**Background**

Event venues, hotels and ships want a bar that serves mixed drinks around the clock without bar staff, and whose work draws a crowd. We need a robotic bartender kiosk: a free-standing bar that doses spirits, shakes them, adds ice, soda and syrups, makes coffee, and hands over the drink in a paper cup. Guests order by phone.

**Goals**

- Hold at least 100 bottles in sight, and dose from at least 50 of them without staff.
- Serve drinks of up to 12 oz in paper cups with rims of 52, 80, 90 and 107 mm.
- Place drinks at four pick-up points, no higher than 850 mm, so that they can be reached from a wheelchair.
- Let guests watch closely from the front and both sides. Nobody who reaches in may be hurt (ISO 10218, ISO 13855).
- Handle 3 kg, including everything carried along with the drink.
- Staff change a bottle, and take off the mixing vessel for washing, without tools.

**Constraints**

- About 24 kiosks a year. This is a premium product.
- Space: 2.3 m wide, 2.4 m deep, under a 2.9 m ceiling, with a 1.2 m service aisle behind.
- Mass in service: 1,800 kg at most.
- Supply from below: 400 V, three phases, 32 A, at most 6 kW; water by G1/2 at 2.5 to 6 bar; a 40 mm drain. Drinking water is protected to EN 1717.
- Guests lean on the front: 200 N from a knee must leave no dent.
- Indoor use, with spilled drinks and daily wet cleaning.

**Design reasoning**

## What the brief asks of the machine

Three load cases govern: a stretched arm with 3 kg, a canopy full of bottles, and a guest who reaches in or leans on the front. A full 12 oz drink weighs 0.36 kg. With a tool of about 2 kg (estimate), the arm carries 2.4 kg.

## A bar open on three sides

| Choice | Taken | Alternative, and why it loses |
|---|---|---|
| Dosing | Inverted bottles with push-up measures | A pump and hose for each spirit: 50 lines to rinse |
| Handling | One six-axis arm | A gantry reaches every bottle, but needs rails across the view and still a wrist to shake and pour. A second arm doubles the drives, and one reaches enough bottles |
| Guarding | Laser curtains and radars | Glass: (1.98 + 2 × 1.8) × 1.685 m = 9.4 m² to keep clean, and a powered hatch at each pick-up point |
| Canopy | Cantilevered from the rear | Front columns would stand in the curtains |

Counter, wall and canopy form a C. The counter lies at 710 mm, the ceiling at 2,395 mm. Ten staggered rows hold 112 bottles.

## Hanging 112 bottles from the rear

A station weighs about 2.6 kg, so the bottles make 290 kg and the whole canopy about 590 kg. That is 2.9 kN a side, acting 0.96 m ahead of the posts' middle: 2.8 kN m.

- The weakest section is the 8 mm head gusset where the posts end: W = 8 × 226² / 6 = 68,100 mm³, so 41 MPa.
- The lower M12 bolts stand 586 mm under the upper ones. 2.8 kN m / 0.586 m / 2 gives 2.4 kN a bolt. In 16 mm holes only friction holds this, so the preload has to be worked out, and the faces kept free of paint.
- The ceiling is 12 mm aluminium, which gives the M16 × 1.5 rods 11.5 mm of thread. Steel would weigh about 200 kg more.

A thumb screw frees each bottle with its bracket and measure.

## How far one arm reaches

The links are 455 and 420 mm, with a 35 mm offset. The shoulder stands 300 mm above the counter, and the foot 100 mm below its top, so that screws and plug stay out of the wet.

At gripping height the fingers reach √(876² − 143²) + 25 + 80 + 260 = 1,230 mm from the arm's axis. The row of pick-up points stands in the middle of the counter: the outer two lie √(270² + 1,080²) = 1,113 mm away, the inner two √(90² + 1,080²) = 1,084 mm, so all four are in reach. On the screen's side the row would lie up to 1,348 mm away, and the arm would serve only two.

## Torque, axis by axis

I assume 12 kg for the link arm, 8 for the elbow, 5 for the forearm, 2 for the wrist and 3 at the tool, stretched level, with their centres 0.19, 0.51, 0.77, 0.90 and 1.11 m from A2. Motor torque is taken through the gearing at 70% efficiency.

| Axis | Needs, N m | Motor and gearing give | Rated / peak |
|---|---|---|---|
| A1 | 12 kg m² to 230°/s in 0.2 s: 240 | 2.4 × 80 × 0.7 = 134, steady | 130 / 300 |
| A2 | 9.81 × 15.3 kg m = 150 | 2.4 × 100 × 0.7 = 168 | 165 / 350 |
| A3 | 9.81 × 4.9 = 48 | 1.27 × 80 × 0.7 = 71 | 70 / 160 |
| A4, A5 | 9.81 × 0.75 = 7.4 | 27 and 18 | 26 and 17 / 35 |
| A6 | 3 kg × 50 mm: 1.5 | 0.32 × 50 × 0.7 = 11 | 7 / 20 |

Strain wave units with crossed roller bearings carry the joints; A2, A3 and A5 have a ball bearing at the opposite cheek. A2's brake holds 3.2 × 100 = 320 N m. The link arm's waist, 96 × 114 mm with 8 mm walls, has W ≈ 52,000 mm³ if taken as an ellipse, so 350 N m gives at most 7 MPa.

- **Lid:** 6 N on the gasket at 62 mm plus the lid's weight needs at most 0.5 N m of the worm motor's 1. Tightness while shaking is to be tested.
- **Fingers:** 40 N hold a 4 N cup.
- **Cup lift:** shelf and rods weigh 19 N; it gives 60.

## Keeping hands out without glass

With 30 mm resolution, 60 ms response and a stop in 0.16 s, the distance is 2,000 × 0.22 + 8 × 16 = 568 mm. With the arm stretched, A1's peak torque stops it in 0.16 s only from 300 × 0.16 / 12 = 4 rad/s, or 230°/s, and A2 on its way down only from about 160°/s, so the controller holds them to these speeds. At 250 mm/s, with a stop in 0.02 s, it is 288 mm. The arm therefore creeps within 570 mm of a curtain and stays 290 mm away. The curtains lean out 13°, and meet the counter's level 140 mm before its front edge. The shaker pours 300 mm behind the pick-up point, and the fingers carry the cup out.

## Pieces at 24 kiosks a year

| Family | Material | Process, and what it asks |
|---|---|---|
| Frames | S235 tube and plate | Saw, laser, weld; shims and 16 mm holes for M12 take up scatter |
| Cladding, doors | DC01 sheet, 1 to 1.5 mm | Laser, few bends |
| Counter, wall, niche | Acrylic | Routed, coves bent hot; counter and wall in halves, as no sheet is wide enough |
| Arm links | Aluminium A356 | Sand cast, milled; 1.5° draft. Die casting tools wouldn't pay |
| Arm covers | PA12 | Printed from powder; no tool for nine covers |
| Motor housings, shafts | 6061-T6, C45 | Turned; bearing seats on shafts ground |
| Bottle rods and brackets, tool | Stainless 304 | Turned, laser cut; shaker spun |
| Fingers | Acetal | Cut from 20 mm plate |

Reducers, stators, brakes, resolvers, bearings, gripper, ice maker, coffee unit, chiller, screen and safety devices are bought.

## Cables and water

The harness runs inside the arm, through guide tubes in A1 and A4 and hollow trunnions in A2 and A3. From a gland under the forearm, a coiled lead goes on to the tool.

Water passes a double check valve. Waste from ice maker, ice hopper and coffee unit falls through a 30 mm air gap into a tundish 195 mm above the tray's rim. The niche's tray falls 1% to its sump.

## Building and servicing it

1. Weld and paint base and upper frame; screw the floor units down.
2. Build the arm on the bench from A1 outward, drawing in the harness.
3. Bolt the arm to its pedestal, lay the counter halves, and seal the hatch round its foot.
4. Hoist the upper frame in from behind, shim and bolt it. A 2.9 m ceiling leaves 0.3 m above it, so low lifting gear has to be worked out.
5. Fit ceiling, wall, niche, appliances, safety devices, cladding and lights.
6. Hang the bottle stations from the rear row forward.

With the hatch out, the arm can be changed later. One knurled screw frees the shaker.

## Check against the brief

| Target | Value | Verdict |
|---|---|---|
| 100 bottles | 112 | Met |
| 50 dosed | 61 by estimate | To be tested |
| Cups, rims 52 to 107 mm | Four dispensers; fingers open to 109, close to 42 | Sizes met, with 1 mm a side at the largest; gripping to be tested |
| Four pick-up points | At most 1,113 mm away; the fingers reach 1,230 mm | Met |
| Pick-up below 850 mm | 713 mm | Met |
| Open view, safe reach | 570 / 290 mm | **Missed** without staff: a guest who leans over the counter's edge stops the arm until it is reset by hand, and it must restart by itself. Sensors that also watch the strip between curtains and base have to be worked out, and that nobody can hide there has to be tested. Stopping times to be tested too, with the stretched arm's speed limited |
| 3 kg | A2 needs 150 of 165 N m | To be tested: 9% left, on estimated masses |
| No tools for bottle and shaker | Thumb screws | Met; for a bottle of another height the arm over its base is reset by a knurled screw too, as a set screw would need a hex key |
| 2.3 × 2.4 × 2.9 m | 2,023 × 2,119 × 2,603 mm over buttons, hinges and screws | **Missed** below 0.95 m, where the side curtains spread past 2.3 m, and to 2.6 m near the floor; the kiosk itself fits with doors shut. The syrup door would swing 0.8 m into the guests' left side, so staff draw its front edge out 50 mm and lift it 35 mm, off its hinge pins. Steeper curtains may cost dosing stations, so a question to the buyer: can 0.15 m more stay clear on each side? |
| 1.2 m aisle | Doors sweep 989 mm | Met |
| 1,800 kg | 1,400 to 1,600 kg by estimate | To be weighed |
| 6 kW | 2,200 + 2,000 + 600 + 600 + 60 + 480 = 5,940 W | To be tested: 1% left, before the 24 V supply's own losses; if these pass 60 W, the ice maker must pause while coffee heats |
| Mains, water, drain; EN 1717 | M25 gland, G1/2, 40 mm; check valves, vacuum breaker and air gaps | Connections met; that valves and appliances take 2.5 to 6 bar isn't shown, and needs their makers' ratings; EN 1717 to be approved, as the rinse jet's type DB breaker covers fluids only up to category 4; if the tray's waste ranks higher, the jet needs a break tank and pump |
| 200 N knee | 1.5 mm by estimate, on four rails | To be tested |
| Spills, wet cleaning | Sealed joints round the arm's foot; lip seals at A1, A4 and A6 | To be tested; spirits can craze stressed acrylic, so routed and bent pieces must be annealed, and tried with them |
| Premium cost | – | Not costed |
| Orders by phone | Computer and router | Not shown: the software has to be written |
| Use on ships | Levelling feet | Not shown: floor anchors aren't in the model yet, and have to be worked out for the ship's motion |

Weak spots I accept:

- Bottles beyond the arm's reach are only stock.
- The counter stops A2 at 31° of its 45°.
- Building the arm rather than buying one whole is not costed.

One I don't accept, as it leaves safe bottle changing missed: staff must climb up to change the inner bottles, and take a switch key with them. They need steps and a work deck with a guardrail, and the counter's frame has to be worked out for that load.

Another is the way in. The kiosk is finished on site, but its upper frame, about 2.0 × 1.8 × 2.6 m, passes no ordinary door. The buyer must say what opening there is; if it is too small, the frame must be bolted from smaller parts.

The model below still lacks steps, deck, floor anchors and the sensors for the restart. These, the rinse jet's approval and the buyer's answers hold up its release.

design.py (build123d, millimetres) builds the pieces and their assembly, and ends with product, the parts list, where each made piece names the folder of its shop programs. Its other words: bodies: what moves as one, the first standing still; joins: how the copies of a body hold; joints: a tree, each at 0 in the pose drawn; holds_by: the pair that keeps a setting, or hand, or load; loose: taken away before the rest moves; couples: gears, screws, belts and cables; cables: drawn only; order: each copy with the way it comes from, and how far; show: about six seconds of the product at work; prop: only held or worked on; bends: pressed aside as the other moves; yearly: how many are made in a year; spec: the ratings, loads, sizes and flows of such a product; drives: what moves each axis; tools: tool points with their payload; unit: two parts of one bought reducer or screw. Part 1 of 6:

FILE: design.py
"""Robotic bartender kiosk: a C-shaped bar with inverted bottles and one six-axis arm."""

import math
from bisect import bisect
from collections import defaultdict, namedtuple
from functools import cache
from itertools import accumulate, pairwise

from build123d import *


# ---------------------------------------------------------------- kiosk sizes
# The origin lies on the floor, on the middle line, under the face of the wall.
WIDTH, LENGTH, HEIGHT = 2000, 2100, 2600
FRONT = -1840
COUNTER, CEILING = 710, 2395
PANEL, TAPE, TAPE_LONG = 12, 1, 1540
SHELL = 2 * PANEL  # a panel and its backing, as high as the light line
LIGHT, LIGHT_TAIL, LED_ROOM = 10, 60, 3
CORNER, COVE = 100, 70
HALF = WIDTH / 2 - LIGHT
UNDER, OVER = COUNTER - SHELL, CEILING + SHELL
WALL_FOOT, WALL_HEAD = COUNTER + COVE, CEILING - COVE
CLAD, CLAD_FRONT, CLAD_FOOT, CLAD_LAP, ROOF = 1.5, -1630, 20, 60, 1
CROWN = HEIGHT - ROOF - OVER

TUBE, TUBE_WALL, FOOT = 60, 3, 40
FRAME_HALF, FRAME_FRONT, FRAME_BACK = 908, CLAD_FRONT + CORNER, FRONT + LENGTH - 10
RAIL_X, RAIL_LONG, CROSS_LONG = FRAME_HALF - TUBE / 2, FRAME_BACK - FRAME_FRONT, 2 * (FRAME_HALF - TUBE)
DECK, FLOOR_PLATE = FOOT + TUBE, 3
LOW_Z, HIGH_Z = FOOT + TUBE / 2, UNDER - TUBE / 2
FIRST_Y, LAST_Y = FRAME_FRONT + TUBE / 2, FRAME_BACK - TUBE / 2
LEG_Y = (FIRST_Y, (FIRST_Y + LAST_Y) / 2, LAST_Y)
FEET_Y = (FIRST_Y + 80, LEG_Y[1] - 80, LAST_Y - 170)
TOP_CROSS_Y = (FIRST_Y, -950, -200)
JOIST_Y, ROOF_JOIST_Y = (FIRST_Y, -1060, -510, -110), LEG_Y
POST_WIDE, POST_WALL, GUSSET, GUSSET_DROP = 80, 4, 8, 220
POST_X, POST_Y = FRAME_HALF + GUSSET + POST_WIDE / 2, (SHELL + TUBE / 2, LAST_Y)
BOLT_Y, SLEEVE_D, BOLT_HOLE, SHIM, WASHER = (110, 164), 18, 16, 3, (13, 24, 2.5)  # wide holes and shims take up the scatter of the two weldments
LIFT_Y, LIFT_THREAD, LIFT_D = (-1100, -160), 16, 24  # sockets for a hoist's swivel eyes, each side of the centre of gravity
CLAD_SCREW_Y = (-1380, -800, -120)
# Guests lean on the base's front, so it is bonded to four rails on three stays: 200 N of a knee between two rails moves it 1.5 mm, at 110 MPa
FRONT_RAIL_Z, STAY_X, STAY_THICK, STAY_TOP = [LOW_Z + 185 * k for k in range(4)], (-540, 0, 540), 3, UNDER - 11
CEILING_SCREW_X, ROOF_SCREW_X = (130, 800), (-600, 0, 600)
SIDE_SCREW_Z = (150, 1230, 2310)
SHELF_Z, SHELF_X, SHELF_SLOT_Y, SHELF_HOLE, TOP_RAIL_Z = 1620, (-100, 900), 115, (882, 176), 2160
SHELF_HOLE_D, SERVICE_HOLE_D = 18, 60
FEED_Y, DRAW_Y = SHELF_SLOT_Y + 12, SHELF_SLOT_Y - 12  # two rows of hoses pass the shelf's slot
DOOR, DOOR_GAP, DOOR_TUBE, HINGE_Z, HINGE_D, HINGE_LONG, HINGE_OUT = 1.5, 2, (20, 40, 2), (400, 2060), 14, 50, 9
DOOR_DEEP, DOOR_X, DOOR_OPENS = DOOR_TUBE[0] + DOOR, POST_X + POST_WIDE / 2 - 14, 244
SERVICE_Y, SERVICE_Z, SERVICE_LAP, SERVICE_HINGE_Z, SERVICE_OPENS = (-1471, -665), (92, 612), (20, 11), (170, 480), 174  # the door to the syrups, on the left side; with its front edge drawn out 50 it lifts off its pins
LOCK_X, LOCK_Y, LOCK_DROP, LOCK_HOLE, KEEPER, TONGUE = 90, -1400, 45, (22.4, 20.4), (40, 25, 3), 30  # the locks lie so far under a rail
LOCK_LONG = DOOR_DEEP + 2 * TUBE_WALL + KEEPER[2]
# Each rear door carries a coded transponder, and a switch of its own under the middle rail reads it
DOOR_SWITCH, TRANSPONDER, DOOR_SWITCH_LEADS = (70, 28, 16), (40, 18, 16), 25
DOOR_SWITCH_X, DOOR_SWITCH_Y, DOOR_SWITCH_Z = 170, FRAME_BACK - 18, SHELF_Z - TUBE - DOOR_SWITCH[2]
HATCH_X, HATCH_HALF, HATCH_R, HATCH_LEDGE, HATCH_GAP = (-315, 135), 135, 25, 15, 2  # round the arm's foot

NICHE_HALF, NICHE_SILL, NICHE_LOW, NICHE_HIGH, NICHE_STEP, NICHE_R = 760, 865, 1225, 1325, -120, 50
NICHE_BACK, NICHE_WALL, NICHE_FLOOR = 225, 10, NICHE_SILL - 20  # the floor lies under the sill, as a tray
TRAY_RIM, TRAY_R, TRAY_FALL, SUMP_X = 8, 6, 0.01, (325, 515)
SPOUT_D, SPOUT_LONG, SPOUT_NECK, SPOUT_BORE, SPOUT_Y = 52, 55, 44, 36, 65
NOZZLE_TOP, NOZZLE_LONG = NICHE_HIGH - 15, 30
*SPOUT_X, COFFEE_X, ICE_X = (715 - 120 * k for k in range(7))
ICE_TUBE = 32  # it ends flush in the niche's roof, as does the coffee's nozzle
CUP_RIMS, CUP_TUBE_X, CUP_TUBE_Y, CUP_TUBE_MORE = (107, 90, 80, 52), [-680 + 150 * k for k in range(4)], 131.5, 7  # a dispenser for each size of cup
DRAIN_AT, RINSE_AT = (480, 131), (360, 131)
# The cup lift waits under the dispensers' mouths. A released cup stands on its shelf and comes down with it, into the fingers' reach
CUP_LIFT_AT, CUP_LIFT, CUP_STROKE, CUP_LIFT_GUIDE, CUP_ROD_D = (-455, 205), (120, 34, 310), 250, 30, 12
CUP_LIFT_RODS, CUP_LIFT_SCREWS = [(-40, 0), (40, 0)], [(-18, 0), (18, 0)]
CUP_SHELF_X, CUP_SHELF_Y, CUP_SHELF, CUP_SHELF_GAP = (-740, -190), (85, 178, 220), 3, 1
# Ice maker, ice hopper and coffee unit each drain through the air into a tundish, whose mouth lies 195 above the tray's flood rim (EN 1717, AA)
TUNDISH_D, TUNDISH_Z, AIR_GAP, TUNDISH_PCD, WASTE_HOSE, TUNDISH_OUT = 50, 1060, 30, 22, 12, (20, 70)
BREAKER_X, BREAKER_THREAD, BREAKER_BODY = 720, (13.2, 10, 1.337), (20, 50)  # G1/4, in the outlet of the rinse jet's valve
SCREEN_WIDE, SCREEN_HIGH, SCREEN_DEEP, SCREEN_R, VESA = 620, 416, 25, 45, 100
SCREEN_X, SCREEN_Z = SCREEN_WIDE / 2 - NICHE_HALF + 6, 1474
SPOT_FLATS, SPOT_R, SPOT_PROUD, SPOT_WINDOW, SPOT_Y, SPOT_X = 86, 6, 3, 62, -1580, [-270 + 180 * k for k in range(4)]
LAMP_D, LAMP_PCD, BOARD = 94, 82, 1.6
LARGE_CUP, SMALL_CUP = (76, 104, 182, (53, 140)), (36, 49, 66)  # foot, mouth, height, and where the sleeve lies
VALVE_BOARD, VALVE_HOLES, VALVE_BOARD_AT, STANDOFF = (78, 60), (68, 50), (800, 145), 10
# Each scanner lays a curtain over one open side. It leans out, and so meets the counter's level 140 before the front edge and 205 outside the side edges, and goes on to 300 above the floor.
# With 30 mm resolution and 60 ms response, ISO 13855 asks for 570 mm at full speed (stop in 0.16 s) and 290 mm at 250 mm/s (stop in 0.02 s).
# The controller's safe zones lean with the curtains: every point of arm and tool creeps within 570 of one, and comes no nearer than 290.
# With the arm stretched, the controller also holds A1 to 230 degrees a second and A2 to 160, from which they stop in 0.16 s.
# So the shaker never pours at a delivery spot. It fills the cup on the counter, POUR_BACK nearer the arm, and the fingers carry that out.
SCANNER_SLOT, SCANNER_FEET, SCANNER_TILT, SCANNER_BEHIND, SCANNER_HIGH, POUR_BACK = (240, 14), 120, 13, 12, 83, 300
SCANNERS = [(0, -1587, 0), (-812, -790, -90), (812, -790, 90)]
# Two radars look through the wall's acrylic, which is clear to them, and across the whole counter, each into the arm's shadow of the other
RADAR, RADAR_AT, RADAR_TURN, RADAR_FOOT, RADAR_PAD, RADAR_SCREWS = (80, 30, 80), (850, 54), 45, (66, 24, 5), 8, [(0, -23), (0, 23)]
SERVICE_HOLES = [(-330, 140), (250, 140), DRAIN_AT]  # in the floor: mains, water, waste
# Through the floor: thread with its pitch and length, hexagon, height and bore. The gland is M25, the inlet G1/2
Bulkhead = namedtuple("Bulkhead", "d pitch long across high bore")
MAINS_GLAND, WATER_INLET, BULKHEAD_NUT = Bulkhead(25, 1.5, 12, 30, 32, 16), Bulkhead(21, 1.814, 30, 27, 70, 12), 6
STOP_Z, STOP_HOLE = 1300, 22.5  # a stop button on each side of the cabinet
BUTTONS = {"Stop button": STOP_Z, "Reset button": STOP_Z - 90, "Loading switch": STOP_Z - 160}  # outside the curtains, in sight of the counter
FAN_SIDE, FAN_DEEP, FAN_HOLES, FANS = 120, 38, 105, [(-300, 110), (300, 110)]  # under the roof
RIVET_NUTS, STUD_HIGH = {5: (7, 12), 6: (9, 14)}, 16  # by thread: hole and length

ROD_D, ROD_PITCH, ROD_FIRST_Y, ROW_PITCH, ROW_SHIFT, ROWS, ROD_HALF = 16, 130, -1400, 137, 52, 10, 715
ROD_STUB, ROD_THREAD_LONG, THUMB, ROSE_D, HOLDER_SHEET, BOTTLE_AHEAD = 15.5, 22, 8, 40, 4, 70
ROD_FLATS, ROD_FLATS_LONG, HEEL_THICK, HEEL_HUB, HEEL_GAP, HEEL_PAD, HEEL_SCREW_TURN = 12, 3.5, 8, 30, 2.5, (20, 8, 7.5), -30
NECK_Z, NECK_BORE, MEASURE_THREAD, MEASURE_HEAD, MEASURE_LIFT = 1970, 19, 24, (44, 14), 12
ROD_LONG = CEILING - HOLDER_SHEET - NECK_Z
RODS = [(x, ROD_FIRST_Y + row * ROW_PITCH) for row in range(ROWS) for k in range(16) if abs(x := k * ROD_PITCH - ROD_HALF - row * ROW_SHIFT) <= ROD_HALF]
IN_USE = (247, -852)
# Bottles: diameter, height, and where the shoulder begins and ends, from the mouth.
BOTTLES = {"Vodka": (82, 384, 90, 150), "Rum": (98, 390, 120, 155), "Whisky": (98, 390, 88, 140), "Bitter": (92, 392, 62, 135), "Bourbon": (104, 384, 92, 128),
           "Gin": (86, 378, 60, 92), "Black gin": (112, 348, 98, 158), "Tequila": (90, 382, 100, 142), "Vermouth": (86, 388, 80, 124), "Wine": (74, 385, 86, 144)}
FRONT_ROW = ("Vodka", "Rum", "Vodka", "Whisky", "Bitter", "Bourbon", "Gin", "Black gin", "Tequila", "Tequila", "Vermouth", "Wine")

# ---------------------------------------------------------------- arm sizes
ARM_Y, ARM_Z = -500, COUNTER - 100
A2_AHEAD, A2_HIGH, LINK_LONG, A4_OFFSET, FOREARM_LONG, FLANGE_LONG = 25, 400, 455, 35, 420, 80
POSE = {"A1": -6, "A2": -130, "A3": 151, "A4": 0, "A5": -21, "A6": 0}
RANGES = {"A1": (-170, 170), "A2": (-190, 45), "A3": (-120, 156), "A4": (-185, 185), "A5": (-120, 120), "A6": (-350, 350)}
PEDESTAL, PEDESTAL_PLATE, PEDESTAL_LEGS = 300, 20, 220
LOW_CROSS_Y = (FIRST_Y, -1060, ARM_Y - PEDESTAL_LEGS / 2, ARM_Y + PEDESTAL_LEGS / 2, LAST_Y)
# Each side of the pedestal a line of sleepers runs through three bays of the floor as one beam, so that the arm doesn't rock on its two cross rails
SLEEPER_X, SLEEPER_BAYS = PEDESTAL_LEGS / 2 + TUBE, dict(zip(("Front", "Middle", "Rear"), pairwise(LOW_CROSS_Y[1:])))
SLEEPER_LONG = {bay: back - front - TUBE for bay, (front, back) in SLEEPER_BAYS.items()}
FIT, LEAD, PRESS, TIGHT, BOND = 0.04, 0.5, 0.06, 0.01, 0.1  # play of a pilot, its lead-in, interference of a press fit and of a bearing's seat, play of a bonded tube

# Strain wave units: diameter, length of the housing and over the output, output hub, bolt circle with thread and count, the same on the output, wave generator
Gear = namedtuple("Gear", "d body long hub pcd screw count out_pcd out_screw out_count wave")
GEARS = {"32": Gear(112, 37, 56, 84, 100, 6, 8, 64, 8, 8, 50), "25": Gear(88, 31, 46, 66, 78, 5, 8, 50, 6, 8, 40), "17": Gear(80, 28, 34, 54, 71, 4, 8, 42, 5, 6, 32),
         "17 flat": Gear(58, 19, 23, 42, 65, 3, 6, 30, 4, 6, 22), "14": Gear(58, 23, 31, 42, 51, 3, 6, 31.5, 3, 12, 22)}
# Motors: flange and its thickness, shield's lip, can, stator and its length, rotor, bearing, shaft's nose and bore, brake, resolver, their bolt circle, the leads' hole
Motor = namedtuple("Motor", "flange thick lip can stator stack rotor bearing nose bore brake brake_long resolver resolver_long pcd lead")
MOTORS = {"750": Motor(112, 6, 3, 88, 80, 36, 48, (30, 42, 7), 28, 24, 70, 16, 62, 9, 54, 5), "400": Motor(88, 5, 3, 68, 60, 32, 36, (20, 32, 7), 18, 0, 58, 14, 52, 8, 44, 4.5),
          "150": Motor(80, 5, 2, 58, 50, 20, 35, (25, 37, 7), 23, 19, 53, 12, 50, 7, 43, 4), "100": Motor(62, 3, 2, 46, 40, 28, 22, (10, 19, 5), 8, 0, 38, 12, 35, 7, 28, 4)}
GEAR_OF = {"750": "32", "400": "25", "150": "17"}
SOCKET_HIGH, WAVE_LONG, FLAT, COLLAR, DRIVE_DOWEL = 7, 16, 0.7, 1.5, (5, 10, 6)  # the dowel: diameter, length, and how deep it sits
WRIST_MOTOR_PCD, WRIST_MOTOR_SCREWS = 54, (45, 135, 215, 325)  # uneven, so that the motor fits one way only
SOCKET_TURN = {"A1": 90, "A2": 90, "A3": 90, "A4": 90, "A5": 180, "A6": 180}  # where each motor's leads come out about its axis
# The motors of A2 and A3 face a trunnion, so their leads fly on through it, to sockets on the floor of the pocket under the cable cover
A2_SOCKET, A3_SOCKET, PLUG_PROUD, ANGLED_PROUD = (-16, 352), (400, -17), 12, 6  # x and z in turret and link arm
INPUT_SEALS = {"32": (30, 40, 7), "17": (22, 28, 4)}  # between a hollow unit's wave generator and its output
# Mastering: at A1 0, A2 -90 and A3 90 a pin passes through one link into the next, at these radii; at 0, two dimples line up on each of A4, A5 and A6
MASTER_D, MASTER_DEEP, MASTER_R, DIMPLE = 5, 6, {"A1": 80, "A2": 60, "A3": 52}, (3, 1)

FOOT_SIDE, FOOT_THICK, SPOT_FACE, FOOT_BOLTS, FOOT_PINS = 208, 20, 2, 170, [(60, -92), (-40, 92)]
BASE_D, BASE_TOP, BASE_WALL, A1_OUT, A1_SEAL = 194, 228, 9, 220, (90, 120, 8)
BOX_BACK, BOX_WIDE, BOX_HIGH, BOX_COVER, PLUG_Z, VENT_Z, BUFFER_X = -160, 134, 176, 42, 44, 128, -112
BOSS_FOOT = 132  # of the boss that carries the drive of axis 1
BOX_SCREWS = [(y, z) for y in (-52, 52) for z in (18, 158)]
TURRET_FOOT, TURRET_FLOOR, TURRET_GAP, TURRET_NEAR, TURRET_FAR, TURRET_SEAM = 230, 258, 65, 106, 94, 266
LUG_X, LUG_WIDE, LUG_SCREW_Z, LUG_TOP, HOOD_SCREWS = 89, 12, 238, 254, [(x, y) for x in (-56, 50) for y in (-46, 46)]
LINK_GAP, LINK_NEAR, LINK_FAR, LINK_ROOT = 56.5, 90, 84, (220, 70)
ELBOW_FRONT, ELBOW_TOP, ELBOW_SEAM, A4_OUT, A4_SEAL = 190, 82, 112, 182, (60, 85, 8)
FOREARM_BACK, FORK_GAP, FORK_ROOT, FOREARM_SIDE, FORK_FACE, MOTOR_SEAT = ELBOW_FRONT + 2 - FOREARM_LONG, 35, (-110, 60), 53, 41, 39
WRIST_NOSE, WRIST_SIDE, A5_OUT, A6_OUT, A6_SEAL = 76, 31, 22, 69, (40, 58, 6)
A5_FLANGE, WRIST_BEARING, CROSS_BEARING, WRIST_BORE, WRIST_PCD = (72, 4), (55, 72, 9), (8, 16, 5), 38, 46
PULLEY_TEETH, BELT_PITCH, BELT_WIDE, PULLEY_Y, PULLEY_LONG = 24, 3, 9, 46, 12.5
BELT_LONG = {"A5": 270, "A6": 384}
WRIST_MOTOR_X = {axis: -(long - PULLEY_TEETH * BELT_PITCH) / 2 for axis, long in BELT_LONG.items()}
MITRE_TEETH, MITRE_MODULE, MITRE_FRONT, MITRE_BACK, FORK_CAP = 20, 1, 7, 19, 56
# Drive plates: diameter, thickness, bolt circle, circle of the cover's screws, and the raised hub's diameter, rise and web.
# Trunnions: bearing, its outer face, bore, pilot, flange, bolt circle, thread, seat
Plate = namedtuple("Plate", "d thick pcd cover_pcd hub rise web")
PLATES = {"32": Plate(136, 11, 123, 108, 95, 8, 7), "25": Plate(112, 9, 99, 88, 75, 6, 6)}
Trunnion = namedtuple("Trunnion", "bearing face bore pilot flange pcd screw seat clock")
TRUNNIONS = {"A2": Trunnion((70, 90, 10), 60, 58, 76, 100, 88, 5, 74, 0), "A3": Trunnion((55, 72, 9), 52, 45, 60, 82, 71, 4, 65, 30)}
GUIDES = {"A1": (22, 182), "A4": (16, 120)}  # guide tubes: diameter, length
A2_OUT, A3_OUT = (side + PLATES[size].rise - PLATES[size].web for side, size in ((TURRET_NEAR, "32"), (LINK_NEAR, "25")))

# Skins. A row: along the link, from and to in its side view, from and to across the arm, and how full the section is.
TURRET_ROWS = [(215, -94, 94, -94, 94, 2), (240, -94, 94, -95, 95, 2), (272, -92, 91, -111, 101, 2.7), (312, -85, 90, -121, 106, 3.8), (360, -69, 99, -126, 108, 5.5), (A2_HIGH, -55, 105, -126, 108, 7)]
LINK_ROWS = [(0, -76, 76, -62, 62, 6), (55, -69, 69, -62, 62, 5), (120, -55, 55, -59, 59, 3.8), (175, -48, 48, -57, 57, 3.2), (212, -50, 50, -64, 66, 3.2), (250, -57, 57, -88, 96, 3.6),
             (290, -62, 62, -96, 105, 4.6), (380, -66, 66, -97, 106, 5.6), (LINK_LONG, -68, 68, -97, 106, 6.5)]
LINK_ROOM = [(0, -64, 64, -46, 18, 4), (55, -59, 59, -48, 20, 4), (90, -53, 53, -52, 42, 3.6), (125, -46, 46, -51, 51, 3.4), (175, -40, 40, -49, 49, 3), (232, -42, 42, -52, 52, 3)]
ELBOW_ROWS = [(0, -60, 93, -54, 54, 5), (55, -52, 93, -54, 54, 4.4), (120, -30, 91, -53, 53, 3), (170, -18, 88, -52, 52, 2.1), (ELBOW_FRONT + 3, -17, 87, -52, 52, 2)]
ELBOW_ROOM = [(0, -51, 70, -41, 16, 3.5), (45, -45, 70, -44, 22, 3.5), (80, -34, 70, -44, 40, 3.2), (122, -12, 70, -41, 41, 2.6)]
FOREARM_ROWS = [(FOREARM_BACK - 15, -51, 51, -51, 51, 2), (-222, -51, 51, -51, 51, 2), (-206, -51, 51, -57, 57, 3), (-188, -50, 50, -62, 62, 4.8), (-150, -49, 49, -63, 63, 6), (-60, -45, 45, -63, 63, 6.5), (0, -44, 44, -63, 63, 7)]
FOREARM_ROOM = [(-218, -40, 40, -31, 31, 2.6), (-180, -42, 42, -32, 32, 5), (-130, -40, 40, -32, 32, 5), (-100, -38, 38, -32, 32, 5)]
WRIST_ROWS = [(0, -37, 37, -33.5, 33.5, 6), (22, -36, 36, -33.5, 33.5, 4.5), (48, -34.5, 34.5, -33.5, 33.5, 2.2), (WRIST_NOSE + 3, -34, 34, -33.5, 33.5, 2)]
COVER_WALL = 2.5
TURRET_NEAR_SCREWS, TURRET_FAR_SCREWS = [(-26, 284), (28, 284)], [(-36, 290), (36, 290), (-36, 400), (86, 400), (-10, 450), (60, 450)]
LINK_NEAR_SCREWS, LINK_FAR_SCREWS = [(x, z) for x in (292, 375) for z in (-40, 40)], [*((x, z) for x, h in ((295, 37), (375, 45)) for z in (-h, h)), (484, -42), (484, 42)]
ELBOW_SCREWS, FOREARM_SCREWS = [(x, y) for x, h in ((-8, 31), (100, 17)) for y in (-h, h)], [(x, z) for x, h in ((-186, 27), (-128, 33), (-42, 29)) for z in (-h, h)]
GLAND_X, GLAND_Z = -128, -46
TURRET_RECESS, TURRET_RECESS_HIGH, TURRET_RECESS_FLOOR = ((-20, 252), (10, 252)), 16, 92
COVER_DIMPLE, COVER_DIMPLE_D, COVER_DIMPLE_FLOOR = (0, 410), 16, 125
FLUTES, FLUTE_WIDE, FLUTE_LONG, FLUTE_R = 6, 12, 20, 38  # round the wrist's nose

# ---------------------------------------------------------------- tool sizes, from the middle of the flange's face
FLANGE_D, FLANGE_BORE, FLANGE_PCD = 40, 20, 31.5  # ISO 9409-1-31.5-4-M5
FLANGE_SCREWS, FLANGE_SCREW_SUNK = (75, 105, 165, 195, 255, 285), 5
TOOL_DISC, TOOL_SHEET, UPRIGHT, TOOL_FOOT = (50, 6), 8, (80, 96), (-44, -32)  # the upright stands 54 from the shaker's axis, outside a measure's prongs
SHAKER_X, SHAKER_TOP, SHAKER_BOTTOM, SHAKER_HIGH, SHAKER_WALL, SHAKER_FOOT, SHAKER_SCREWS = 150, 88, 58, 141, 1, 10, (-10, 10)
SHAKER_HEEL, SEAT_D, SEAT_FLANGE, SEAT_SCREW_R = 6, 40, 2, 17
SHAKER_Z = TOOL_FOOT[1] + SHAKER_FOOT
LID_PIVOT, LID_THICK, LID_GAP, LEVER = (sum(UPRIGHT) / 2, 133), 3, 2.5, 6
SEAL_D, SEAL_LAP, LIP_D, LIP_THICK, LIP_SLOPE, LIP_BENT = 96, 1.5, 83, 1, 0.4, 1
LID_OPEN, LID_BACK = 90, 255  # as it stands, and folded behind the upright, under the rim's level, for dosing
PIVOT_D, PIVOT_FLATS, LEVER_Y = 8, 6, TOOL_SHEET / 2 + 0.6
LID_MOTOR, LID_MOTOR_Z, LID_MOTOR_SCREWS = (18, 20), (22, 96, 142), [(LID_PIVOT[0], z) for z in (103, 117)]
GRIPPER_X, GRIPPER_LOW, JAW_Y, JAW_STROKE, FINGER_SCREWS = (112, 178), -75, 29, (-21, 21), (186, 198)
FINGER_HIGH, FINGER_WIDE, FINGER_R, FINGER_ARC, CUP_X = 20, 9, 42, (55, 125), 260
GRIPPER_SCREW_SUNK = 11


# ---------------------------------------------------------------- features
# Each helper cuts the piece that is being built, and lists the cut in FEATURES, where the machine programs find it.
FEATURES = []
PITCH = {3: 0.5, 4: 0.7, 5: 0.8, 6: 1, 8: 1.25, 10: 1.5, 12: 1.75, 16: 1.5, 24: 1.5}
CLEAR = {3: 3.4, 4: 4.5, 5: 5.5, 6: 6.6, 8: 9, 10: 11, 12: 13}
UP, DOWN = (Align.CENTER, Align.CENTER, Align.MIN), (Align.CENTER, Align.CENTER, Align.MAX)


def circle_of(pcd, count, start=0, at=(0, 0)):
    return [polar(pcd / 2, start + 360 * k / count, at) for k in range(count)]


def polar(radius, angle, at=(0, 0)):
    return at[0] + radius * math.cos(math.radians(angle)), at[1] + radius * math.sin(math.radians(angle))


def square_of(across, along=None):
    return [(x * across / 2, y * (along or across) / 2) for x in (-1, 1) for y in (-1, 1)]


def level(z, way=1):
    return Plane((0, 0, z), (1, 0, 0), (0, 0, way))


def near(y, x=0, z=0):
    """A face that looks toward -y, at that distance from the arm's middle."""
    return Plane((x, -y, z), (1, 0, 0), (0, -1, 0))


def far(y, x=0, z=0):
    return Plane((x, y, z), (1, 0, 0), (0, 1, 0))


def ahead(x, z=0, way=1):
    return Plane((x, 0, z), (0, 1, 0), (way, 0, 0))


def flipped(spots):
    return [(u, -v) for u, v in spots]


def half_section(outline):
    with BuildSketch(Plane.XZ) as sketch:
        Polygon(*outline, align=None)
    return sketch.sketch


def turned(*outline):
    """A body of revolution about Z, from its outline of (diameter, z)."""
    FEATURES.append(dict(kind="turned", outline=outline))
    revolve(half_section([(d / 2, z) for d, z in outline]), Axis.Z)


def sink(plane, spots, outline):
    """Cuts a body of revolution, given as (diameter, depth) from its mouth down, at each spot of a face."""
    points = [(0, -outline[0][1]), *((d / 2, -depth) for d, depth in outline), *([(0, -outline[-1][1])] if outline[-1][0] else [])]
    tool = Solid.revolve(Face(Wire.make_polygon([(r, 0, z) for r, z in points])), 360, Axis.Z)
    add([plane.location * Pos(*spot) * tool for spot in spots], mode=Mode.SUBTRACT)


PAST_REAMER, PAST_JIG_REAMER = 1.5, 0.5  # how much deeper a blind hole is drilled than reamed, on the mill and in a jig


def drilled(plane, spots, d, depth, countersink=0, counterbore=None, ream=False, blind=False, above=0, past=PAST_REAMER):
    FEATURES.append(dict(kind="hole", plane=plane, spots=spots, d=d, depth=depth, countersink=countersink, counterbore=counterbore, ream=ream, blind=blind, above=above, past=past))
    mouth = [(countersink, 0), (d, (countersink - d) / 2)] if countersink else [(counterbore[0], -above), counterbore, (d, counterbore[1])] if counterbore else [(d, -above)]
    foot = [(d, depth), (d - 0.2, depth), (d - 0.2, depth + past), (0, depth + past + 0.3 * d)] if ream and blind else [(d, depth), (0, depth + 0.3 * d)] if blind else [(d, depth)]
    sink(plane, spots, mouth + foot)


def spot_faced(plane, spots, d, depth):
    FEATURES.append(dict(kind="spot_face", plane=plane, spots=spots, d=d, depth=depth))
    sink(plane, spots, [(d, 0), (d, depth)])


def tapped(plane, spots, d, depth, blind=True):
    FEATURES.append(dict(kind="thread", plane=plane, spots=spots, d=d, depth=depth, blind=blind))
    core, deep = d - PITCH[d], depth + 3 * PITCH[d]
    sink(plane, spots, [(d, 0), (d, depth), *([(core, depth), (core, deep), (0, deep + 0.3 * core)] if blind else [])])


def seats(plane, *steps, above=0):
    """A stepped bore: (diameter, depth) from the mouth down, with "fit" on those that locate and get a lead-in."""
    FEATURES.append(dict(kind="seats", plane=plane, steps=steps, above=above))
    outline, top = [], -above
    for d, depth, *fit in steps:
        outline += [(d + 2 * LEAD, top), (d, top + LEAD), (d, depth)] if fit else [(d, top), (d, depth)]
        top = depth
    sink(plane, [(0, 0)], outline)


def faced(plane, u, v, high):
    """Takes away what stands above a face, from u[0] to u[1] and v[0] to v[1]."""
    FEATURES.append(dict(kind="face", plane=plane, u=u, v=v, high=high))
    with Locations(plane.location * Pos(sum(u) / 2, sum(v) / 2)):
        Box(u[1] - u[0], v[1] - v[0], high, align=UP, mode=Mode.SUBTRACT)


def spigot(plane, d, high, out):
    """Leaves a round spigot standing on a face, which is cleared out to the diameter out."""
    FEATURES.append(dict(kind="spigot", plane=plane, d=d, high=high, out=out))
    ring = [(d / 2, 0), (out / 2, 0), (out / 2, high), (d / 2 - LEAD, high), (d / 2, high - LEAD)]
    add(plane.location * Solid.revolve(Face(Wire.make_polygon([(r, 0, z) for r, z in ring])), 360, Axis.Z), mode=Mode.SUBTRACT)


def slotted(plane, a, b, wide, depth):
    FEATURES.append(dict(kind="slot", plane=plane, a=a, b=b, wide=wide, depth=depth))
    extrude(hull(plane, (*a, wide / 2), (*b, wide / 2)), -depth, mode=Mode.SUBTRACT)


def hull(plane, a, b):
    """The outline round two circles (u, v, radius)."""
    way = math.degrees(math.atan2(b[1] - a[1], b[0] - a[0]))
    side = math.degrees(math.acos((a[2] - b[2]) / math.dist(a[:2], b[:2])))
    p, q = ([Vector(polar(c[2], way + turn, c)) for turn in turns] for c, turns in ((a, (side, 180, -side)), (b, (-side, 0, side))))
    return plane.location * Face(Wire([Edge.make_three_point_arc(*p), Edge.make_line(p[2], q[0]), Edge.make_three_point_arc(*q), Edge.make_line(q[2], p[0])]))


def block(x, y, z, mode=Mode.ADD):
    with Locations((sum(x) / 2, sum(y) / 2, sum(z) / 2)):
        Box(abs(x[1] - x[0]), abs(y[1] - y[0]), abs(z[1] - z[0]), mode=mode)


def oblong(u, v, mode=Mode.ADD):
    with Locations((sum(u) / 2, sum(v) / 2)):
        Rectangle(abs(u[1] - u[0]), abs(v[1] - v[0]), mode=mode)


def rounds(spots, d, mode=Mode.SUBTRACT):
    with Locations(*spots):
        Circle(d / 2, mode=mode)


def pins(plane, spots, d, long, mode=Mode.ADD):
    with Locations(*(plane.location * Pos(*spot) for spot in spots)):
        Cylinder(d / 2, long, align=UP, mode=mode)


def threads(plane, spots, d, depth, male=False, pitch=None):
    return [{"male": male, "d": d, "pitch": pitch or PITCH[d], "from": tuple(plane.from_local_coords((*s, 0))), "to": tuple(plane.from_local_coords((*s, -depth)))} for s in spots]


# ---------------------------------------------------------------- lofted bodies
def section(x, y0, y1, z0, z1, n, slope):
    """The outline across X at x, widest at z = 0, from where both halves lean in by the draft. n: 2 an ellipse, 6 nearly square."""
    y, half, edges = (y0 + y1) / 2, (y1 - y0) / 2, []
    for high in (z1, z0):
        lean = min(slope * abs(high), 0.6 * half)
        turns = [k * math.pi / 400 for k in range(401)]
        rise = [abs(math.sin(t)) ** (2 / n) if 0 < k < 400 else 0 for k, t in enumerate(turns)]
        fine = [Vector(x, y + (half - lean * r) * math.copysign(abs(math.cos(t)) ** (2 / n), math.cos(t)), high * r) for t, r in zip(turns, rise)]
        run = [0, *accumulate((b - a).length for a, b in zip(fine, fine[1:]))]
        spots = [(bisect(run, s := run[-1] * k / 16) - 1, s) for k in range(1, 16)]
        points = [fine[0], *(fine[i] + (fine[i + 1] - fine[i]) * ((s - run[i]) / (run[i + 1] - run[i])) for i, s in spots), fine[-1]]
        ways = [Vector(0, -lean, way * high).normalized() * (run[-1] / 16) for way in (1, -1)]
        edges.append(Edge.make_spline(points, ways, parameters=list(range(17)), scale=False))
    return Wire(edges)


def barrel(row, depth):
    """Rows that close a body over depth, as a barrel about the joint's axis with the same round edges as its sides."""
    x, y0, y1, z0, z1, n = row
    y, out = (y0 + y1) / 2, []
    for f in (0.99, 0.96, 0.91, 0.84, 0.75, 0.64, 0.52, 0.4, 0.28, 0.18, 0.1):
        reach = math.sqrt(1 - f * f)
        wide = (1 - reach ** n) ** (1 / n) * (0.55 + 0.45 * min(f / 0.4, 1) ** 0.5)
        out.append((x + depth * reach, y + (y0 - y) * f, y + (y1 - y) * f, z0 * wide, z1 * wide, 2 + (n - 2) * f))
    return out


def even(rows):
    """Rows at even steps, on curves that pass through the given ones and never overshoot them."""
    steps = [math.hypot(b[0] - a[0], max(abs(v - u) for u, v in zip(a[1:5], b[1:5]))) for a, b in zip(rows, rows[1:])]
    rates = [[(v - u) / h for u, v in zip(a, b)] for a, b, h in zip(rows, rows[1:], steps)]
    slopes = [rates[0], *([2 * p * q / (p + q) if p * q > 0 else 0 for p, q in zip(a, b)] for a, b in zip(rates, rates[1:])), rates[-1]]
    out, count = [], min(max(round(sum(steps) / 13), 20), 48)
    for i in range(count):
        s, k = i * sum(steps) / (count - 1), 0
        while k < len(steps) - 1 and s > steps[k]:
            s, k = s - steps[k], k + 1
        t, h = s / steps[k], steps[k]
        out.append([(1 + 2 * t) * (1 - t) ** 2 * a + t * (1 - t) ** 2 * h * p + t * t * (3 - 2 * t) * b + t * t * (t - 1) * h * q for a, b, p, q in zip(rows[k], rows[k + 1], slopes[k], slopes[k + 1])])
    return out


def body(rows, start=0, end=0, wall=0, at=Plane.XZ, draft=1.5):
    """A smooth solid through rows. start, end: the radius of a barrel beyond the first or last row. wall: the room inside that wall."""
    rows = [(x, y0 + wall, y1 - wall, z0 + wall, z1 - wall, n) for x, y0, y1, z0, z1, n in rows]
    rows = even([*(barrel(rows[0], wall - start)[::-1] if start else []), *rows, *(barrel(rows[-1], end - wall) if end else [])])
    beside = [(rows[max(k - 1, 0)], rows[min(k + 1, len(rows) - 1)]) for k in range(len(rows))]
    steep = [min(math.hypot(1, max(abs(b[1] - a[1]), abs(b[2] - a[2])) / (b[0] - a[0])), 4) for a, b in beside]
    return Solid.make_loft([at * section(*row, math.tan(math.radians(draft)) * s) for row, s in zip(rows, steep)])


# ---------------------------------------------------------------- the arm's skins and the rooms in them
@cache
def turret_skin(wall=0):
    return body(TURRET_ROWS, end=TURRET_ROWS[-1][2] - A2_AHEAD, wall=wall, at=Plane.ZX)


@cache
def link_skin(wall=0):
    return body(LINK_ROWS, start=LINK_ROWS[0][2], end=LINK_ROWS[-1][2], wall=wall)


@cache
def elbow_skin(wall=0):
    return body(ELBOW_ROWS, start=64, wall=wall)


@cache
def forearm_skin(wall=0):
    return body(FOREARM_ROWS, end=FOREARM_ROWS[-1][2], wall=wall)


@cache
def wrist_skin():
    return body(WRIST_ROWS, start=WRIST_ROWS[0][2])


def base_skin():
    """The base as cast, with 2 of stock under the foot and on the top."""
    with BuildPart() as skin:
        with BuildSketch(level(-2)):
            RectangleRounded(FOOT_SIDE, FOOT_SIDE, 18)
        extrude(amount=FOOT_THICK + 2, taper=2)
        with Locations(level(-2)):
            Cone(BASE_D / 2 + 0.5, BASE_D / 2 - 4, BASE_TOP + 4, align=UP)
        fillet(skin.edges().filter_by(GeomType.CIRCLE).filter_by(lambda edge: edge.radius > BASE_D / 2 - 1), 4)
        with BuildSketch(level(-2)):
            with Locations((BOX_BACK / 2 - 23, 0)):
                RectangleRounded(-BOX_BACK - 34, BOX_WIDE, 5)
        extrude(amount=BOX_HIGH + 2, taper=1.2)
    return skin.part


def base_room():
    """Open below. The drive hangs in a boss under the deck"""
    inner, boss = BASE_D - 2 * BASE_WALL, GEARS["32"].d + 16
    with BuildPart() as room:
        revolve(half_section([(0, -2), (inner / 2, -2), (inner / 2 - 4, BASE_TOP - 20), (inner / 2 - 10, BASE_TOP - 14), (boss / 2 + 6, BASE_TOP - 14), (boss / 2, BASE_TOP - 20), (boss / 2 - 2, BOSS_FOOT + 8), (boss / 2 - 8, BOSS_FOOT), (0, BOSS_FOOT)]), Axis.Z)
        with BuildSketch(ahead(BOX_BACK + 10, BOX_HIGH / 2)):
            RectangleRounded(BOX_WIDE - 28, BOX_HIGH - 28, 22)
        extrude(amount=-BOX_BACK - 10 - boss / 2 - 4)
        extrude(hull(ahead(BOX_BACK - 1), (0, 54, 38), (0, 122, 38)), 12)
        block((BOX_BACK - 8, BOX_BACK), (-70, 70), (-2, BOX_HIGH + 2))  # a core forms the cover's seat, without draft
    return room.part


def fork_gap(half, root, reach):
    """The gap of a fork along X. Its root is a barrel: (centre, radius)."""
    with BuildPart() as gap:
        with BuildSketch(near(half)):
            oblong((root[0], reach), (-100, 100))
            rounds([(root[0], 0)], 2 * root[1])
        extrude(amount=-2 * half)
    return gap.part


def pocket(plane, a, b, high):
    """A cored pocket round two circles, with a round edge at its floor."""
    solid = Solid.extrude(hull(plane, a, b), plane.z_dir * high)
    return solid.fillet(3, solid.faces().sort_by(Axis(plane.origin, plane.z_dir))[0].edges())


def turret_room():
    """The gap between the cheeks, a pocket under each cover, and the cables' way into the far one"""
    with BuildPart() as room:
        with BuildSketch(ahead(-130, TURRET_FLOOR + 150)):
            RectangleRounded(2 * TURRET_GAP, 300, 2.5)
        extrude(amount=260)
        add(pocket(far(TRUNNIONS["A2"].seat + 2), (0, -306, 24), (A2_AHEAD, -A2_HIGH, 55), 22))
        extrude(hull(far(TURRET_GAP - 5), (-4, -290, 17), (4, -290, 17)), 28)
        add(pocket(near(TURRET_GAP + 12), (-28, 308, 13), (40, 308, 13), 34))
    return room.part


def link_room():
    """The hollow of the link arm, a pocket under each cover, and the cables' way into the far one"""
    with BuildPart() as room:
        add(body(LINK_ROOM, start=LINK_ROOM[0][2], end=46))
        add(Solid.make_cylinder(14, 84, Plane((220, 31, 0), z_dir=(60, 43, 0))))
        add(pocket(far(TRUNNIONS["A3"].seat + 2), (292, 0, 24), (LINK_LONG, 0, 46), 23))
        add(pocket(near(LINK_GAP + 9), (300, 0, 26), (358, 0, 32), 30))
    return room.part


def elbow_room():
    return body(ELBOW_ROOM, start=54)


def forearm_room():
    """The hollow for the wrist's motors, open toward the fork so that a key reaches the screws of axis 4"""
    with BuildPart() as room:
        add(body(FOREARM_ROOM, end=38))
        pins(ahead(FORK_ROOT[0] + 10), [(0, 0)], FORK_CAP, FORK_ROOT[1])
    return room.part


def drive_seat(plane, mouth, size, axis, past=PAST_REAMER):
    """The stepped bore that takes a drive, its bolt circle, and the dowel that clocks it. plane: the drive's output face; mouth: how far under it the metal begins."""
    motor, gear = MOTORS[size], GEARS[GEAR_OF[size]]
    shoulder = gear.long + motor.lip + motor.thick
    seats(plane.offset(-mouth), (gear.d + 0.5, shoulder - mouth), (motor.can, shoulder - mouth + 4 * gear.screw + 8, "fit"), above=4 if mouth > 0 else 0)
    tapped(plane.offset(-shoulder), circle_of(gear.pcd, gear.count, 22.5), gear.screw, 2.5 * gear.screw + 1)
    drilled(plane.offset(-shoulder), [polar(gear.pcd / 2, SOCKET_TURN[axis])], DRIVE_DOWEL[0], DRIVE_DOWEL[2], ream=True, blind=True, past=past)


def master_hole(plane, spot, through=0):
    drilled(plane, [spot], MASTER_D, through or MASTER_DEEP, blind=not through)


def dimple(plane, spot):
    drilled(plane, [spot], *DIMPLE, blind=True)


def bearing_seat(plane, bearing):
    seats(plane, (bearing[1] + 4, 0), (bearing[1] + FIT / 2, bearing[2], "fit"), (bearing[1] - 5, bearing[2] + 8), above=5)


def plate_seat(plane, size, through):
    d, thick, pcd, *_ = PLATES[size]
    seats(plane, (d, thick, "fit"), (GEARS[size].d + 2, through))
    tapped(plane.offset(-thick), circle_of(pcd, 8, 22.5), 5, 12)


def trunnion_seat(plane, axis, gap):
    t = TRUNNIONS[axis]
    seats(plane, (t.flange + 2, 0), (t.pilot, t.seat - gap + 1, "fit"), above=3)
    tapped(plane, circle_of(t.pcd, 6, t.clock), t.screw, t.seat - gap, blind=False)


# ---------------------------------------------------------------- the arm's castings
def make_base():
    with BuildPart() as base:
        add(base_skin())
        add(base_room(), mode=Mode.SUBTRACT)
        faced(level(0, -1), (-180, 120), (-120, 120), 8)
        pin, other = (Vector(spot) for spot in flipped(FOOT_PINS))
        drilled(level(0, -1), [(pin.X, pin.Y)], 8, 10, ream=True, blind=True)
        slotted(level(0, -1), *(tuple(other + (pin - other).normalized() * way)[:2] for way in (-2, 2)), 8 + FIT, 9)  # the second dowel only clocks the foot
        faced(level(BASE_TOP), (-110, 110), (-110, 110), 6)
        seats(level(BASE_TOP), (A1_SEAL[1], A1_SEAL[2], "fit"))
        drive_seat(level(A1_OUT), 0, "750", "A1", PAST_JIG_REAMER)
        master_hole(level(BASE_TOP), (-MASTER_R["A1"], 0))
        drilled(level(0, -1), square_of(FOOT_BOLTS), CLEAR[10], FOOT_THICK)
        spot_faced(level(FOOT_THICK), square_of(FOOT_BOLTS), 20, SPOT_FACE)
        spot_faced(level(BOX_HIGH), [(BUFFER_X, 0)], 28, SPOT_FACE)
        tapped(level(BOX_HIGH - SPOT_FACE), [(BUFFER_X, 0)], 10, 12, blind=False)
        tapped(ahead(BOX_BACK, way=-1), flipped(BOX_SCREWS), 4, 10)
    return base.part


def make_turret():
    gear, under = GEARS["32"], level(A1_OUT - 2, -1)
    with BuildPart() as turret:
        add(turret_skin())
        add(turret_room(), mode=Mode.SUBTRACT)
        faced(under, (-100, 100), (-100, 100), 4)
        spigot(level(TURRET_FOOT, -1), A1_SEAL[0], TURRET_FOOT - A1_OUT + 2, 200)
        seats(under, (gear.hub + FIT, 2, "fit"), (GUIDES["A1"][0] + BOND, TURRET_FLOOR - A1_OUT + 3, "fit"))
        drilled(level(A1_OUT, -1), circle_of(gear.out_pcd, gear.out_count, 22.5), CLEAR[8], TURRET_FLOOR - A1_OUT)
        drilled(level(TURRET_FOOT, -1), HOOD_SCREWS, 6, TURRET_FLOOR - TURRET_FOOT - 10, blind=True)
        tapped(level(TURRET_FLOOR - 10, -1), HOOD_SCREWS, 4, 10, blind=False)
        faced(near(TURRET_NEAR), (-130, 140), (200, 520), 21)
        plate_seat(near(TURRET_NEAR, A2_AHEAD, A2_HIGH), "32", TURRET_NEAR - TURRET_GAP + 1)
        tapped(near(TURRET_NEAR), TURRET_NEAR_SCREWS, 4, 10)
        slotted(near(TURRET_NEAR + 2), *TURRET_RECESS, TURRET_RECESS_HIGH, TURRET_NEAR + 2 - TURRET_RECESS_FLOOR)
        faced(far(TURRET_FAR), (-130, 140), (-520, -200), 15)
        trunnion_seat(far(TRUNNIONS["A2"].seat, A2_AHEAD, A2_HIGH), "A2", TURRET_GAP)
        tapped(far(TURRET_FAR), flipped(TURRET_FAR_SCREWS), 4, 10)
        slotted(ahead(LUG_X + 7), (0, TURRET_FOOT - 4), (0, LUG_TOP + 1), LUG_WIDE + 0.2, 7)
        tapped(ahead(LUG_X), [(0, LUG_SCREW_Z)], 5, 12)
        master_hole(level(TURRET_FOOT, -1), (-MASTER_R["A1"], 0), TURRET_FLOOR - TURRET_FOOT)
        master_hole(far(TURRET_FAR), (A2_AHEAD, -A2_HIGH - MASTER_R["A2"]), TURRET_FAR - TURRET_GAP)
    return turret.part


def make_link_arm():
    with BuildPart() as link:
        add(link_skin())
        add(fork_gap(LINK_GAP, LINK_ROOT, LINK_LONG + 100), mode=Mode.SUBTRACT)
        add(link_room(), mode=Mode.SUBTRACT)
        drive_seat(near(A2_OUT), A2_OUT - LINK_ROWS[0][4], "750", "A2")
        faced(near(LINK_NEAR), (200, 560), (-100, 100), 17)
        plate_seat(near(LINK_NEAR, LINK_LONG), "25", LINK_NEAR - LINK_GAP + 1)
        tapped(near(LINK_NEAR), LINK_NEAR_SCREWS, 4, 10)
        bearing_seat(far(TRUNNIONS["A2"].face), TRUNNIONS["A2"].bearing)
        faced(far(LINK_FAR), (200, 560), (-100, 100), 14)
        trunnion_seat(far(TRUNNIONS["A3"].seat, LINK_LONG), "A3", LINK_GAP)
        tapped(far(LINK_FAR), LINK_FAR_SCREWS, 4, 10)
        master_hole(far(LINK_ROWS[0][4]), (MASTER_R["A2"], 0))
        master_hole(far(LINK_FAR), (LINK_LONG + MASTER_R["A3"], 0), LINK_FAR - LINK_GAP)
    return link.part


def make_elbow():
    front = ahead(ELBOW_FRONT, A4_OFFSET)
    with BuildPart() as elbow:
        add(elbow_skin())
        add(elbow_room(), mode=Mode.SUBTRACT)
        drive_seat(near(A3_OUT), A3_OUT - ELBOW_ROWS[0][4], "400", "A3")
        bearing_seat(far(TRUNNIONS["A3"].face), TRUNNIONS["A3"].bearing)
        faced(front, (-60, 60), (-60, 60), 4)
        seats(front, (A4_SEAL[1], A4_SEAL[2], "fit"))
        drive_seat(ahead(A4_OUT, A4_OFFSET), 0, "150", "A4")
        faced(level(ELBOW_TOP), (-100, ELBOW_SEAM), (-90, 90), 12)
        slotted(level(ELBOW_TOP), (20, 0), (76, 0), 44, 24)  # a hand's way to the sockets
        tapped(level(ELBOW_TOP), ELBOW_SCREWS, 3, 8)
        master_hole(far(ELBOW_ROWS[0][4]), (0, -MASTER_R["A3"]))
        dimple(far(ELBOW_ROWS[-1][4]), (ELBOW_FRONT - 5, -A4_OFFSET))
    return elbow.part


def wrist_motor_screws(turn=0):
    return [polar(WRIST_MOTOR_PCD / 2, turn + angle) for angle in WRIST_MOTOR_SCREWS]

def make_forearm():
    gear, flat = GEARS["17"], GEARS["17 flat"]
    output = A4_OUT - FOREARM_LONG
    back, wall = ahead(output - 2, way=-1), FOREARM_ROOM[0][0] - output
    with BuildPart() as forearm:
        add(forearm_skin())
        add(fork_gap(FORK_GAP, FORK_ROOT, 100), mode=Mode.SUBTRACT)
        add(forearm_room(), mode=Mode.SUBTRACT)
        faced(back, (-56, 56), (-56, 56), 4)
        spigot(ahead(FOREARM_BACK, way=-1), A4_SEAL[0], FOREARM_BACK - output + 2, 110)
        seats(back, (gear.hub + FIT, 2, "fit"), (GUIDES["A4"][0] + BOND, wall + 3, "fit"))
        drilled(ahead(output, way=-1), circle_of(gear.out_pcd, gear.out_count), CLEAR[5], wall)
        for side, axis in ((near, "A5"), (far, "A6")):
            motor, x = MOTORS["100"], WRIST_MOTOR_X[axis]
            faced(side(FOREARM_SIDE), (-260, 80), (-80, 80), 11)
            seats(side(FOREARM_SIDE, x), (motor.flange + 2, FOREARM_SIDE - MOTOR_SEAT), (motor.can + 1.5, FOREARM_SIDE - 26))
            tapped(side(MOTOR_SEAT, x), wrist_motor_screws(SOCKET_TURN[axis]), 3, 11, blind=False)
            slotted(side(FOREARM_SIDE), (x, 0), (0, 0), 34, FOREARM_SIDE - PULLEY_Y)
            tapped(side(FOREARM_SIDE), FOREARM_SCREWS, 3, 8)
        seats(near(FOREARM_SIDE), (A5_FLANGE[0] + 2, FOREARM_SIDE - FORK_FACE), (flat.d, FOREARM_SIDE - FORK_GAP + 1, "fit"))
        tapped(near(FORK_FACE), circle_of(flat.pcd, flat.count), 3, FORK_FACE - FORK_GAP, blind=False)
        seats(far(FOREARM_SIDE), (WRIST_BEARING[1] + 2, FOREARM_SIDE - PULLEY_Y), (WRIST_BEARING[1] + FIT / 2, FOREARM_SIDE - PULLEY_Y + WRIST_BEARING[2], "fit"), (WRIST_BEARING[1] - 5, FOREARM_SIDE - FORK_GAP + 1))
        seats(level(GLAND_Z, -1).shift_origin((GLAND_X, 0, GLAND_Z)), (16, 0), above=4)
        tapped(level(GLAND_Z, -1), [(GLAND_X, 0)], 8, 9, blind=False)
        dimple(far(FOREARM_ROWS[0][4]), (FOREARM_BACK + 4, 0))
        dimple(level(FOREARM_ROWS[-1][1], -1), (0, -FORK_GAP - 4))
    return forearm.part


def make_wrist():
    flat, gear = GEARS["17 flat"], GEARS["14"]
    shoulder, floor = A6_OUT - gear.long, A5_OUT - 8
    with BuildPart() as wrist:
        add(wrist_skin())
        seats(near(A5_OUT + 2), (flat.d + 2, 0), (flat.hub + FIT, 2, "fit"), above=11)
        seats(far(WRIST_SIDE), (WRIST_BEARING[0] + 2, 0), (WRIST_BORE, WRIST_SIDE + floor, "fit"), above=4)
        drilled(far(-floor), circle_of(flat.out_pcd, flat.out_count), CLEAR[4], A5_OUT - floor, counterbore=(7.5, 4))
        tapped(far(WRIST_SIDE), circle_of(WRIST_PCD, 4, 45), 3, 7)
        faced(ahead(WRIST_NOSE), (-40, 40), (-40, 40), 4)
        seats(ahead(WRIST_NOSE), (gear.d, WRIST_NOSE - shoulder, "fit"), (26, WRIST_NOSE - 11))
        tapped(ahead(shoulder), circle_of(gear.pcd, gear.count, 30), 3, 8)
        for root, mouth in zip(*(circle_of(2 * r, FLUTES, 30) for r in (FLUTE_R, FLUTE_R + 1))):
            slotted(ahead(WRIST_NOSE), root, mouth, FLUTE_WIDE, FLUTE_LONG)
        dimple(level(WRIST_ROWS[0][1], -1), (0, 8 - WRIST_SIDE))
        dimple(far(WRIST_ROWS[-1][4]), (WRIST_NOSE - 4, 0))
    return wrist.part


# ---------------------------------------------------------------- covers, cut from the skins
def cover(skin, plane, u, v, screws, d):
    """What stands above a face within u and v, as a shell with a boss for each screw."""
    with BuildPart() as room:
        add(skin(COVER_WALL))
        with Locations(plane.location * Pos(sum(u) / 2, sum(v) / 2, -1)):
            Box(u[1] - u[0] - 2 * COVER_WALL, v[1] - v[0] - 2 * COVER_WALL, 40, align=UP, mode=Mode.INTERSECT)
        pins(plane.offset(-2), screws, 2 * d + 3, 44, Mode.SUBTRACT)
    with BuildPart() as shell:
        add(skin())
        with Locations(plane.location * Pos(sum(u) / 2, sum(v) / 2)):
            Box(u[1] - u[0], v[1] - v[0], 40, align=UP, mode=Mode.INTERSECT)
        add(room.part, mode=Mode.SUBTRACT)
        sink(plane.offset(40), screws, [(2 * d, 0), (2 * d, 40 - d), (CLEAR[d], 40 - d), (CLEAR[d], 41)])
    return shell.part


TURRET_DRIVE_SCREWS = TURRET_NEAR_SCREWS + circle_of(PLATES["32"].cover_pcd, 4, 45, (A2_AHEAD, A2_HIGH))
LINK_DRIVE_SCREWS = LINK_NEAR_SCREWS + circle_of(PLATES["25"].cover_pcd, 4, 45, (LINK_LONG, 0))


def make_turret_drive_cover():
    shell = cover(turret_skin, near(TURRET_NEAR), (-130, 140), (TURRET_SEAM + 0.5, 520), TURRET_DRIVE_SCREWS, 4)
    with BuildPart() as dimpled:
        add(shell)
        pins(near(COVER_DIMPLE_FLOOR), [COVER_DIMPLE], COVER_DIMPLE_D, 5, Mode.SUBTRACT)
    return dimpled.part


def make_turret_cable_cover():
    return cover(turret_skin, far(TURRET_FAR), (-130, 140), (-520, -TURRET_SEAM - 0.5), flipped(TURRET_FAR_SCREWS), 4)


def make_link_drive_cover():
    return cover(link_skin, near(LINK_NEAR), (248, 560), (-100, 100), LINK_DRIVE_SCREWS, 4)


def make_link_cable_cover():
    return cover(link_skin, far(LINK_FAR), (252, 560), (-100, 100), LINK_FAR_SCREWS, 4)


def make_elbow_cover():
    return cover(elbow_skin, level(ELBOW_TOP), (-100, ELBOW_SEAM - 0.5), (-90, 90), ELBOW_SCREWS, 3)


def make_belt_cover():
    return cover(forearm_skin, near(FOREARM_SIDE), (-210, 80), (-80, 80), FOREARM_SCREWS, 3)


def make_turret_hood():
    """Between the cheeks, over the screws of axis 1 and the cables. Its front slopes away from the link arm."""
    side, floor = TURRET_GAP - 2.5, level(TURRET_FLOOR)
    with BuildPart() as hood:
        with BuildSketch(near(side)) as outside:
            Polygon((-66, TURRET_FLOOR), (62, TURRET_FLOOR), (62, TURRET_FLOOR + 12), (6, TURRET_FLOOR + 50), (-66, TURRET_FLOOR + 50), align=None)
            fillet(outside.vertices().filter_by(lambda v: v.Y > TURRET_FLOOR + 1), 8)
        extrude(amount=-2 * side)
        with BuildPart(mode=Mode.SUBTRACT):
            with BuildSketch(near(side - COVER_WALL)):
                Polygon((-63, TURRET_FLOOR), (59, TURRET_FLOOR), (59, TURRET_FLOOR + 10), (5, TURRET_FLOOR + 47), (-58, TURRET_FLOOR + 47), (-63, TURRET_FLOOR + 42), align=None)
            extrude(amount=-2 * (side - COVER_WALL))
            pins(floor, HOOD_SCREWS, 12, 60, Mode.SUBTRACT)
        block((-15, 12), (side - 5, side + 1), (TURRET_FLOOR, TURRET_FLOOR + 41), Mode.SUBTRACT)
        sink(floor.offset(60), HOOD_SCREWS, [(8, 0), (8, 56), (CLEAR[4], 56), (CLEAR[4], 61)])
    return hood.part


def make_connector_cover():
    back, wide, high = ahead(BOX_BACK, way=-1), BOX_WIDE - 8, BOX_HIGH - 6
    with BuildPart() as box:
        with BuildSketch(back):
            with Locations((0, -BOX_HIGH / 2)):
                RectangleRounded(wide, high, 10)
        extrude(amount=BOX_COVER)
        fillet(box.faces().sort_by(Axis.X)[0].edges(), 6)
        with BuildPart(mode=Mode.SUBTRACT):
            with BuildSketch(back):
                with Locations((0, -BOX_HIGH / 2)):
                    RectangleRounded(wide - 8, high - 8, 6)
            extrude(amount=BOX_COVER - 5)
            pins(back, flipped(BOX_SCREWS), 15, BOX_COVER, Mode.SUBTRACT)
        sink(back.offset(BOX_COVER), flipped(BOX_SCREWS), [(8, 0), (8, BOX_COVER - 22), (CLEAR[4], BOX_COVER - 22), (CLEAR[4], BOX_COVER)])
        pins(back, [(0, -PLUG_Z)], 40.4, BOX_COVER, Mode.SUBTRACT)
        pins(back, [(0, -VENT_Z)], 12.4, BOX_COVER, Mode.SUBTRACT)
        pins(back, [(u, v - PLUG_Z) for u, v in square_of(44)], CLEAR[4], BOX_COVER, Mode.SUBTRACT)
    return box.part


def make_stop_lug():
    """Lies in its slot in the turret; x is the arm's x, y its height."""
    with BuildPart() as lug:
        with BuildSketch():
            Polygon((LUG_X, TURRET_FOOT), (98, TURRET_FOOT), (98, 206), (110, 206), (110, LUG_SCREW_Z), (94, LUG_TOP), (LUG_X, LUG_TOP), align=None)
        extrude(amount=LUG_WIDE)
        drilled(Plane((110, LUG_SCREW_Z, LUG_WIDE / 2), z_dir=(1, 0, 0)), [(0, 0)], CLEAR[5], 110 - LUG_X, counterbore=(9, 12))
    return lug.part


# ---------------------------------------------------------------- standard parts
HEADS = {3: (5.5, 2.5), 4: (7, 3), 5: (8.5, 4), 6: (10, 5), 8: (13, 6), 10: (16, 8), 12: (18, 10)}  # ISO 4762: head and key


def shank(d, long, top=0):
    return (0, -long), (d - 0.8, -long), (d, 0.4 - long), (d, top)


def hexagon(plane, across, long, mode=Mode.ADD):
    extrude(plane.location * Face(Wire.make_polygon([Vector(p) for p in circle_of(across / math.cos(math.pi / 6), 6)])), long, mode=mode)


def make_cap_screw(d, long):
    head, key = HEADS[d]
    with BuildPart() as screw:
        turned(*shank(d, long), (head, 0), (head, 0.9 * d), (0.9 * head, d), (0, d))
        hexagon(level(d), key, -0.55 * d, Mode.SUBTRACT)
    return screw.part


def make_countersunk_screw(d, long):
    with BuildPart() as screw:
        turned(*shank(d, long, -0.62 * d), (2.24 * d, 0), (0, 0))
        hexagon(level(0), d - 2, -0.44 * d, Mode.SUBTRACT)
    return screw.part


def make_button_screw(d, long):
    with BuildPart() as screw:
        turned(*shank(d, long), (1.9 * d, 0), (1.9 * d, 0.08 * d), (1.72 * d, 0.22 * d), (0.77 * d, 0.55 * d), (0, 0.55 * d))
        hexagon(level(0.55 * d), 0.6 * d, -0.33 * d, Mode.SUBTRACT)
    return screw.part


def make_wood_screw(d, long):
    with BuildPart() as screw:
        turned((0, -long), (d, 1.2 * d - long), (d, -d / 2), (2 * d, 0), (0, 0))
    return screw.part


def make_tapping_screw(d, long):
    with BuildPart() as screw:
        turned((0, -long), (d, d - long), (d, 0), (5.6, 0), (5.6, 1.4), (3.5, 2.4), (0, 2.4))
    return screw.part
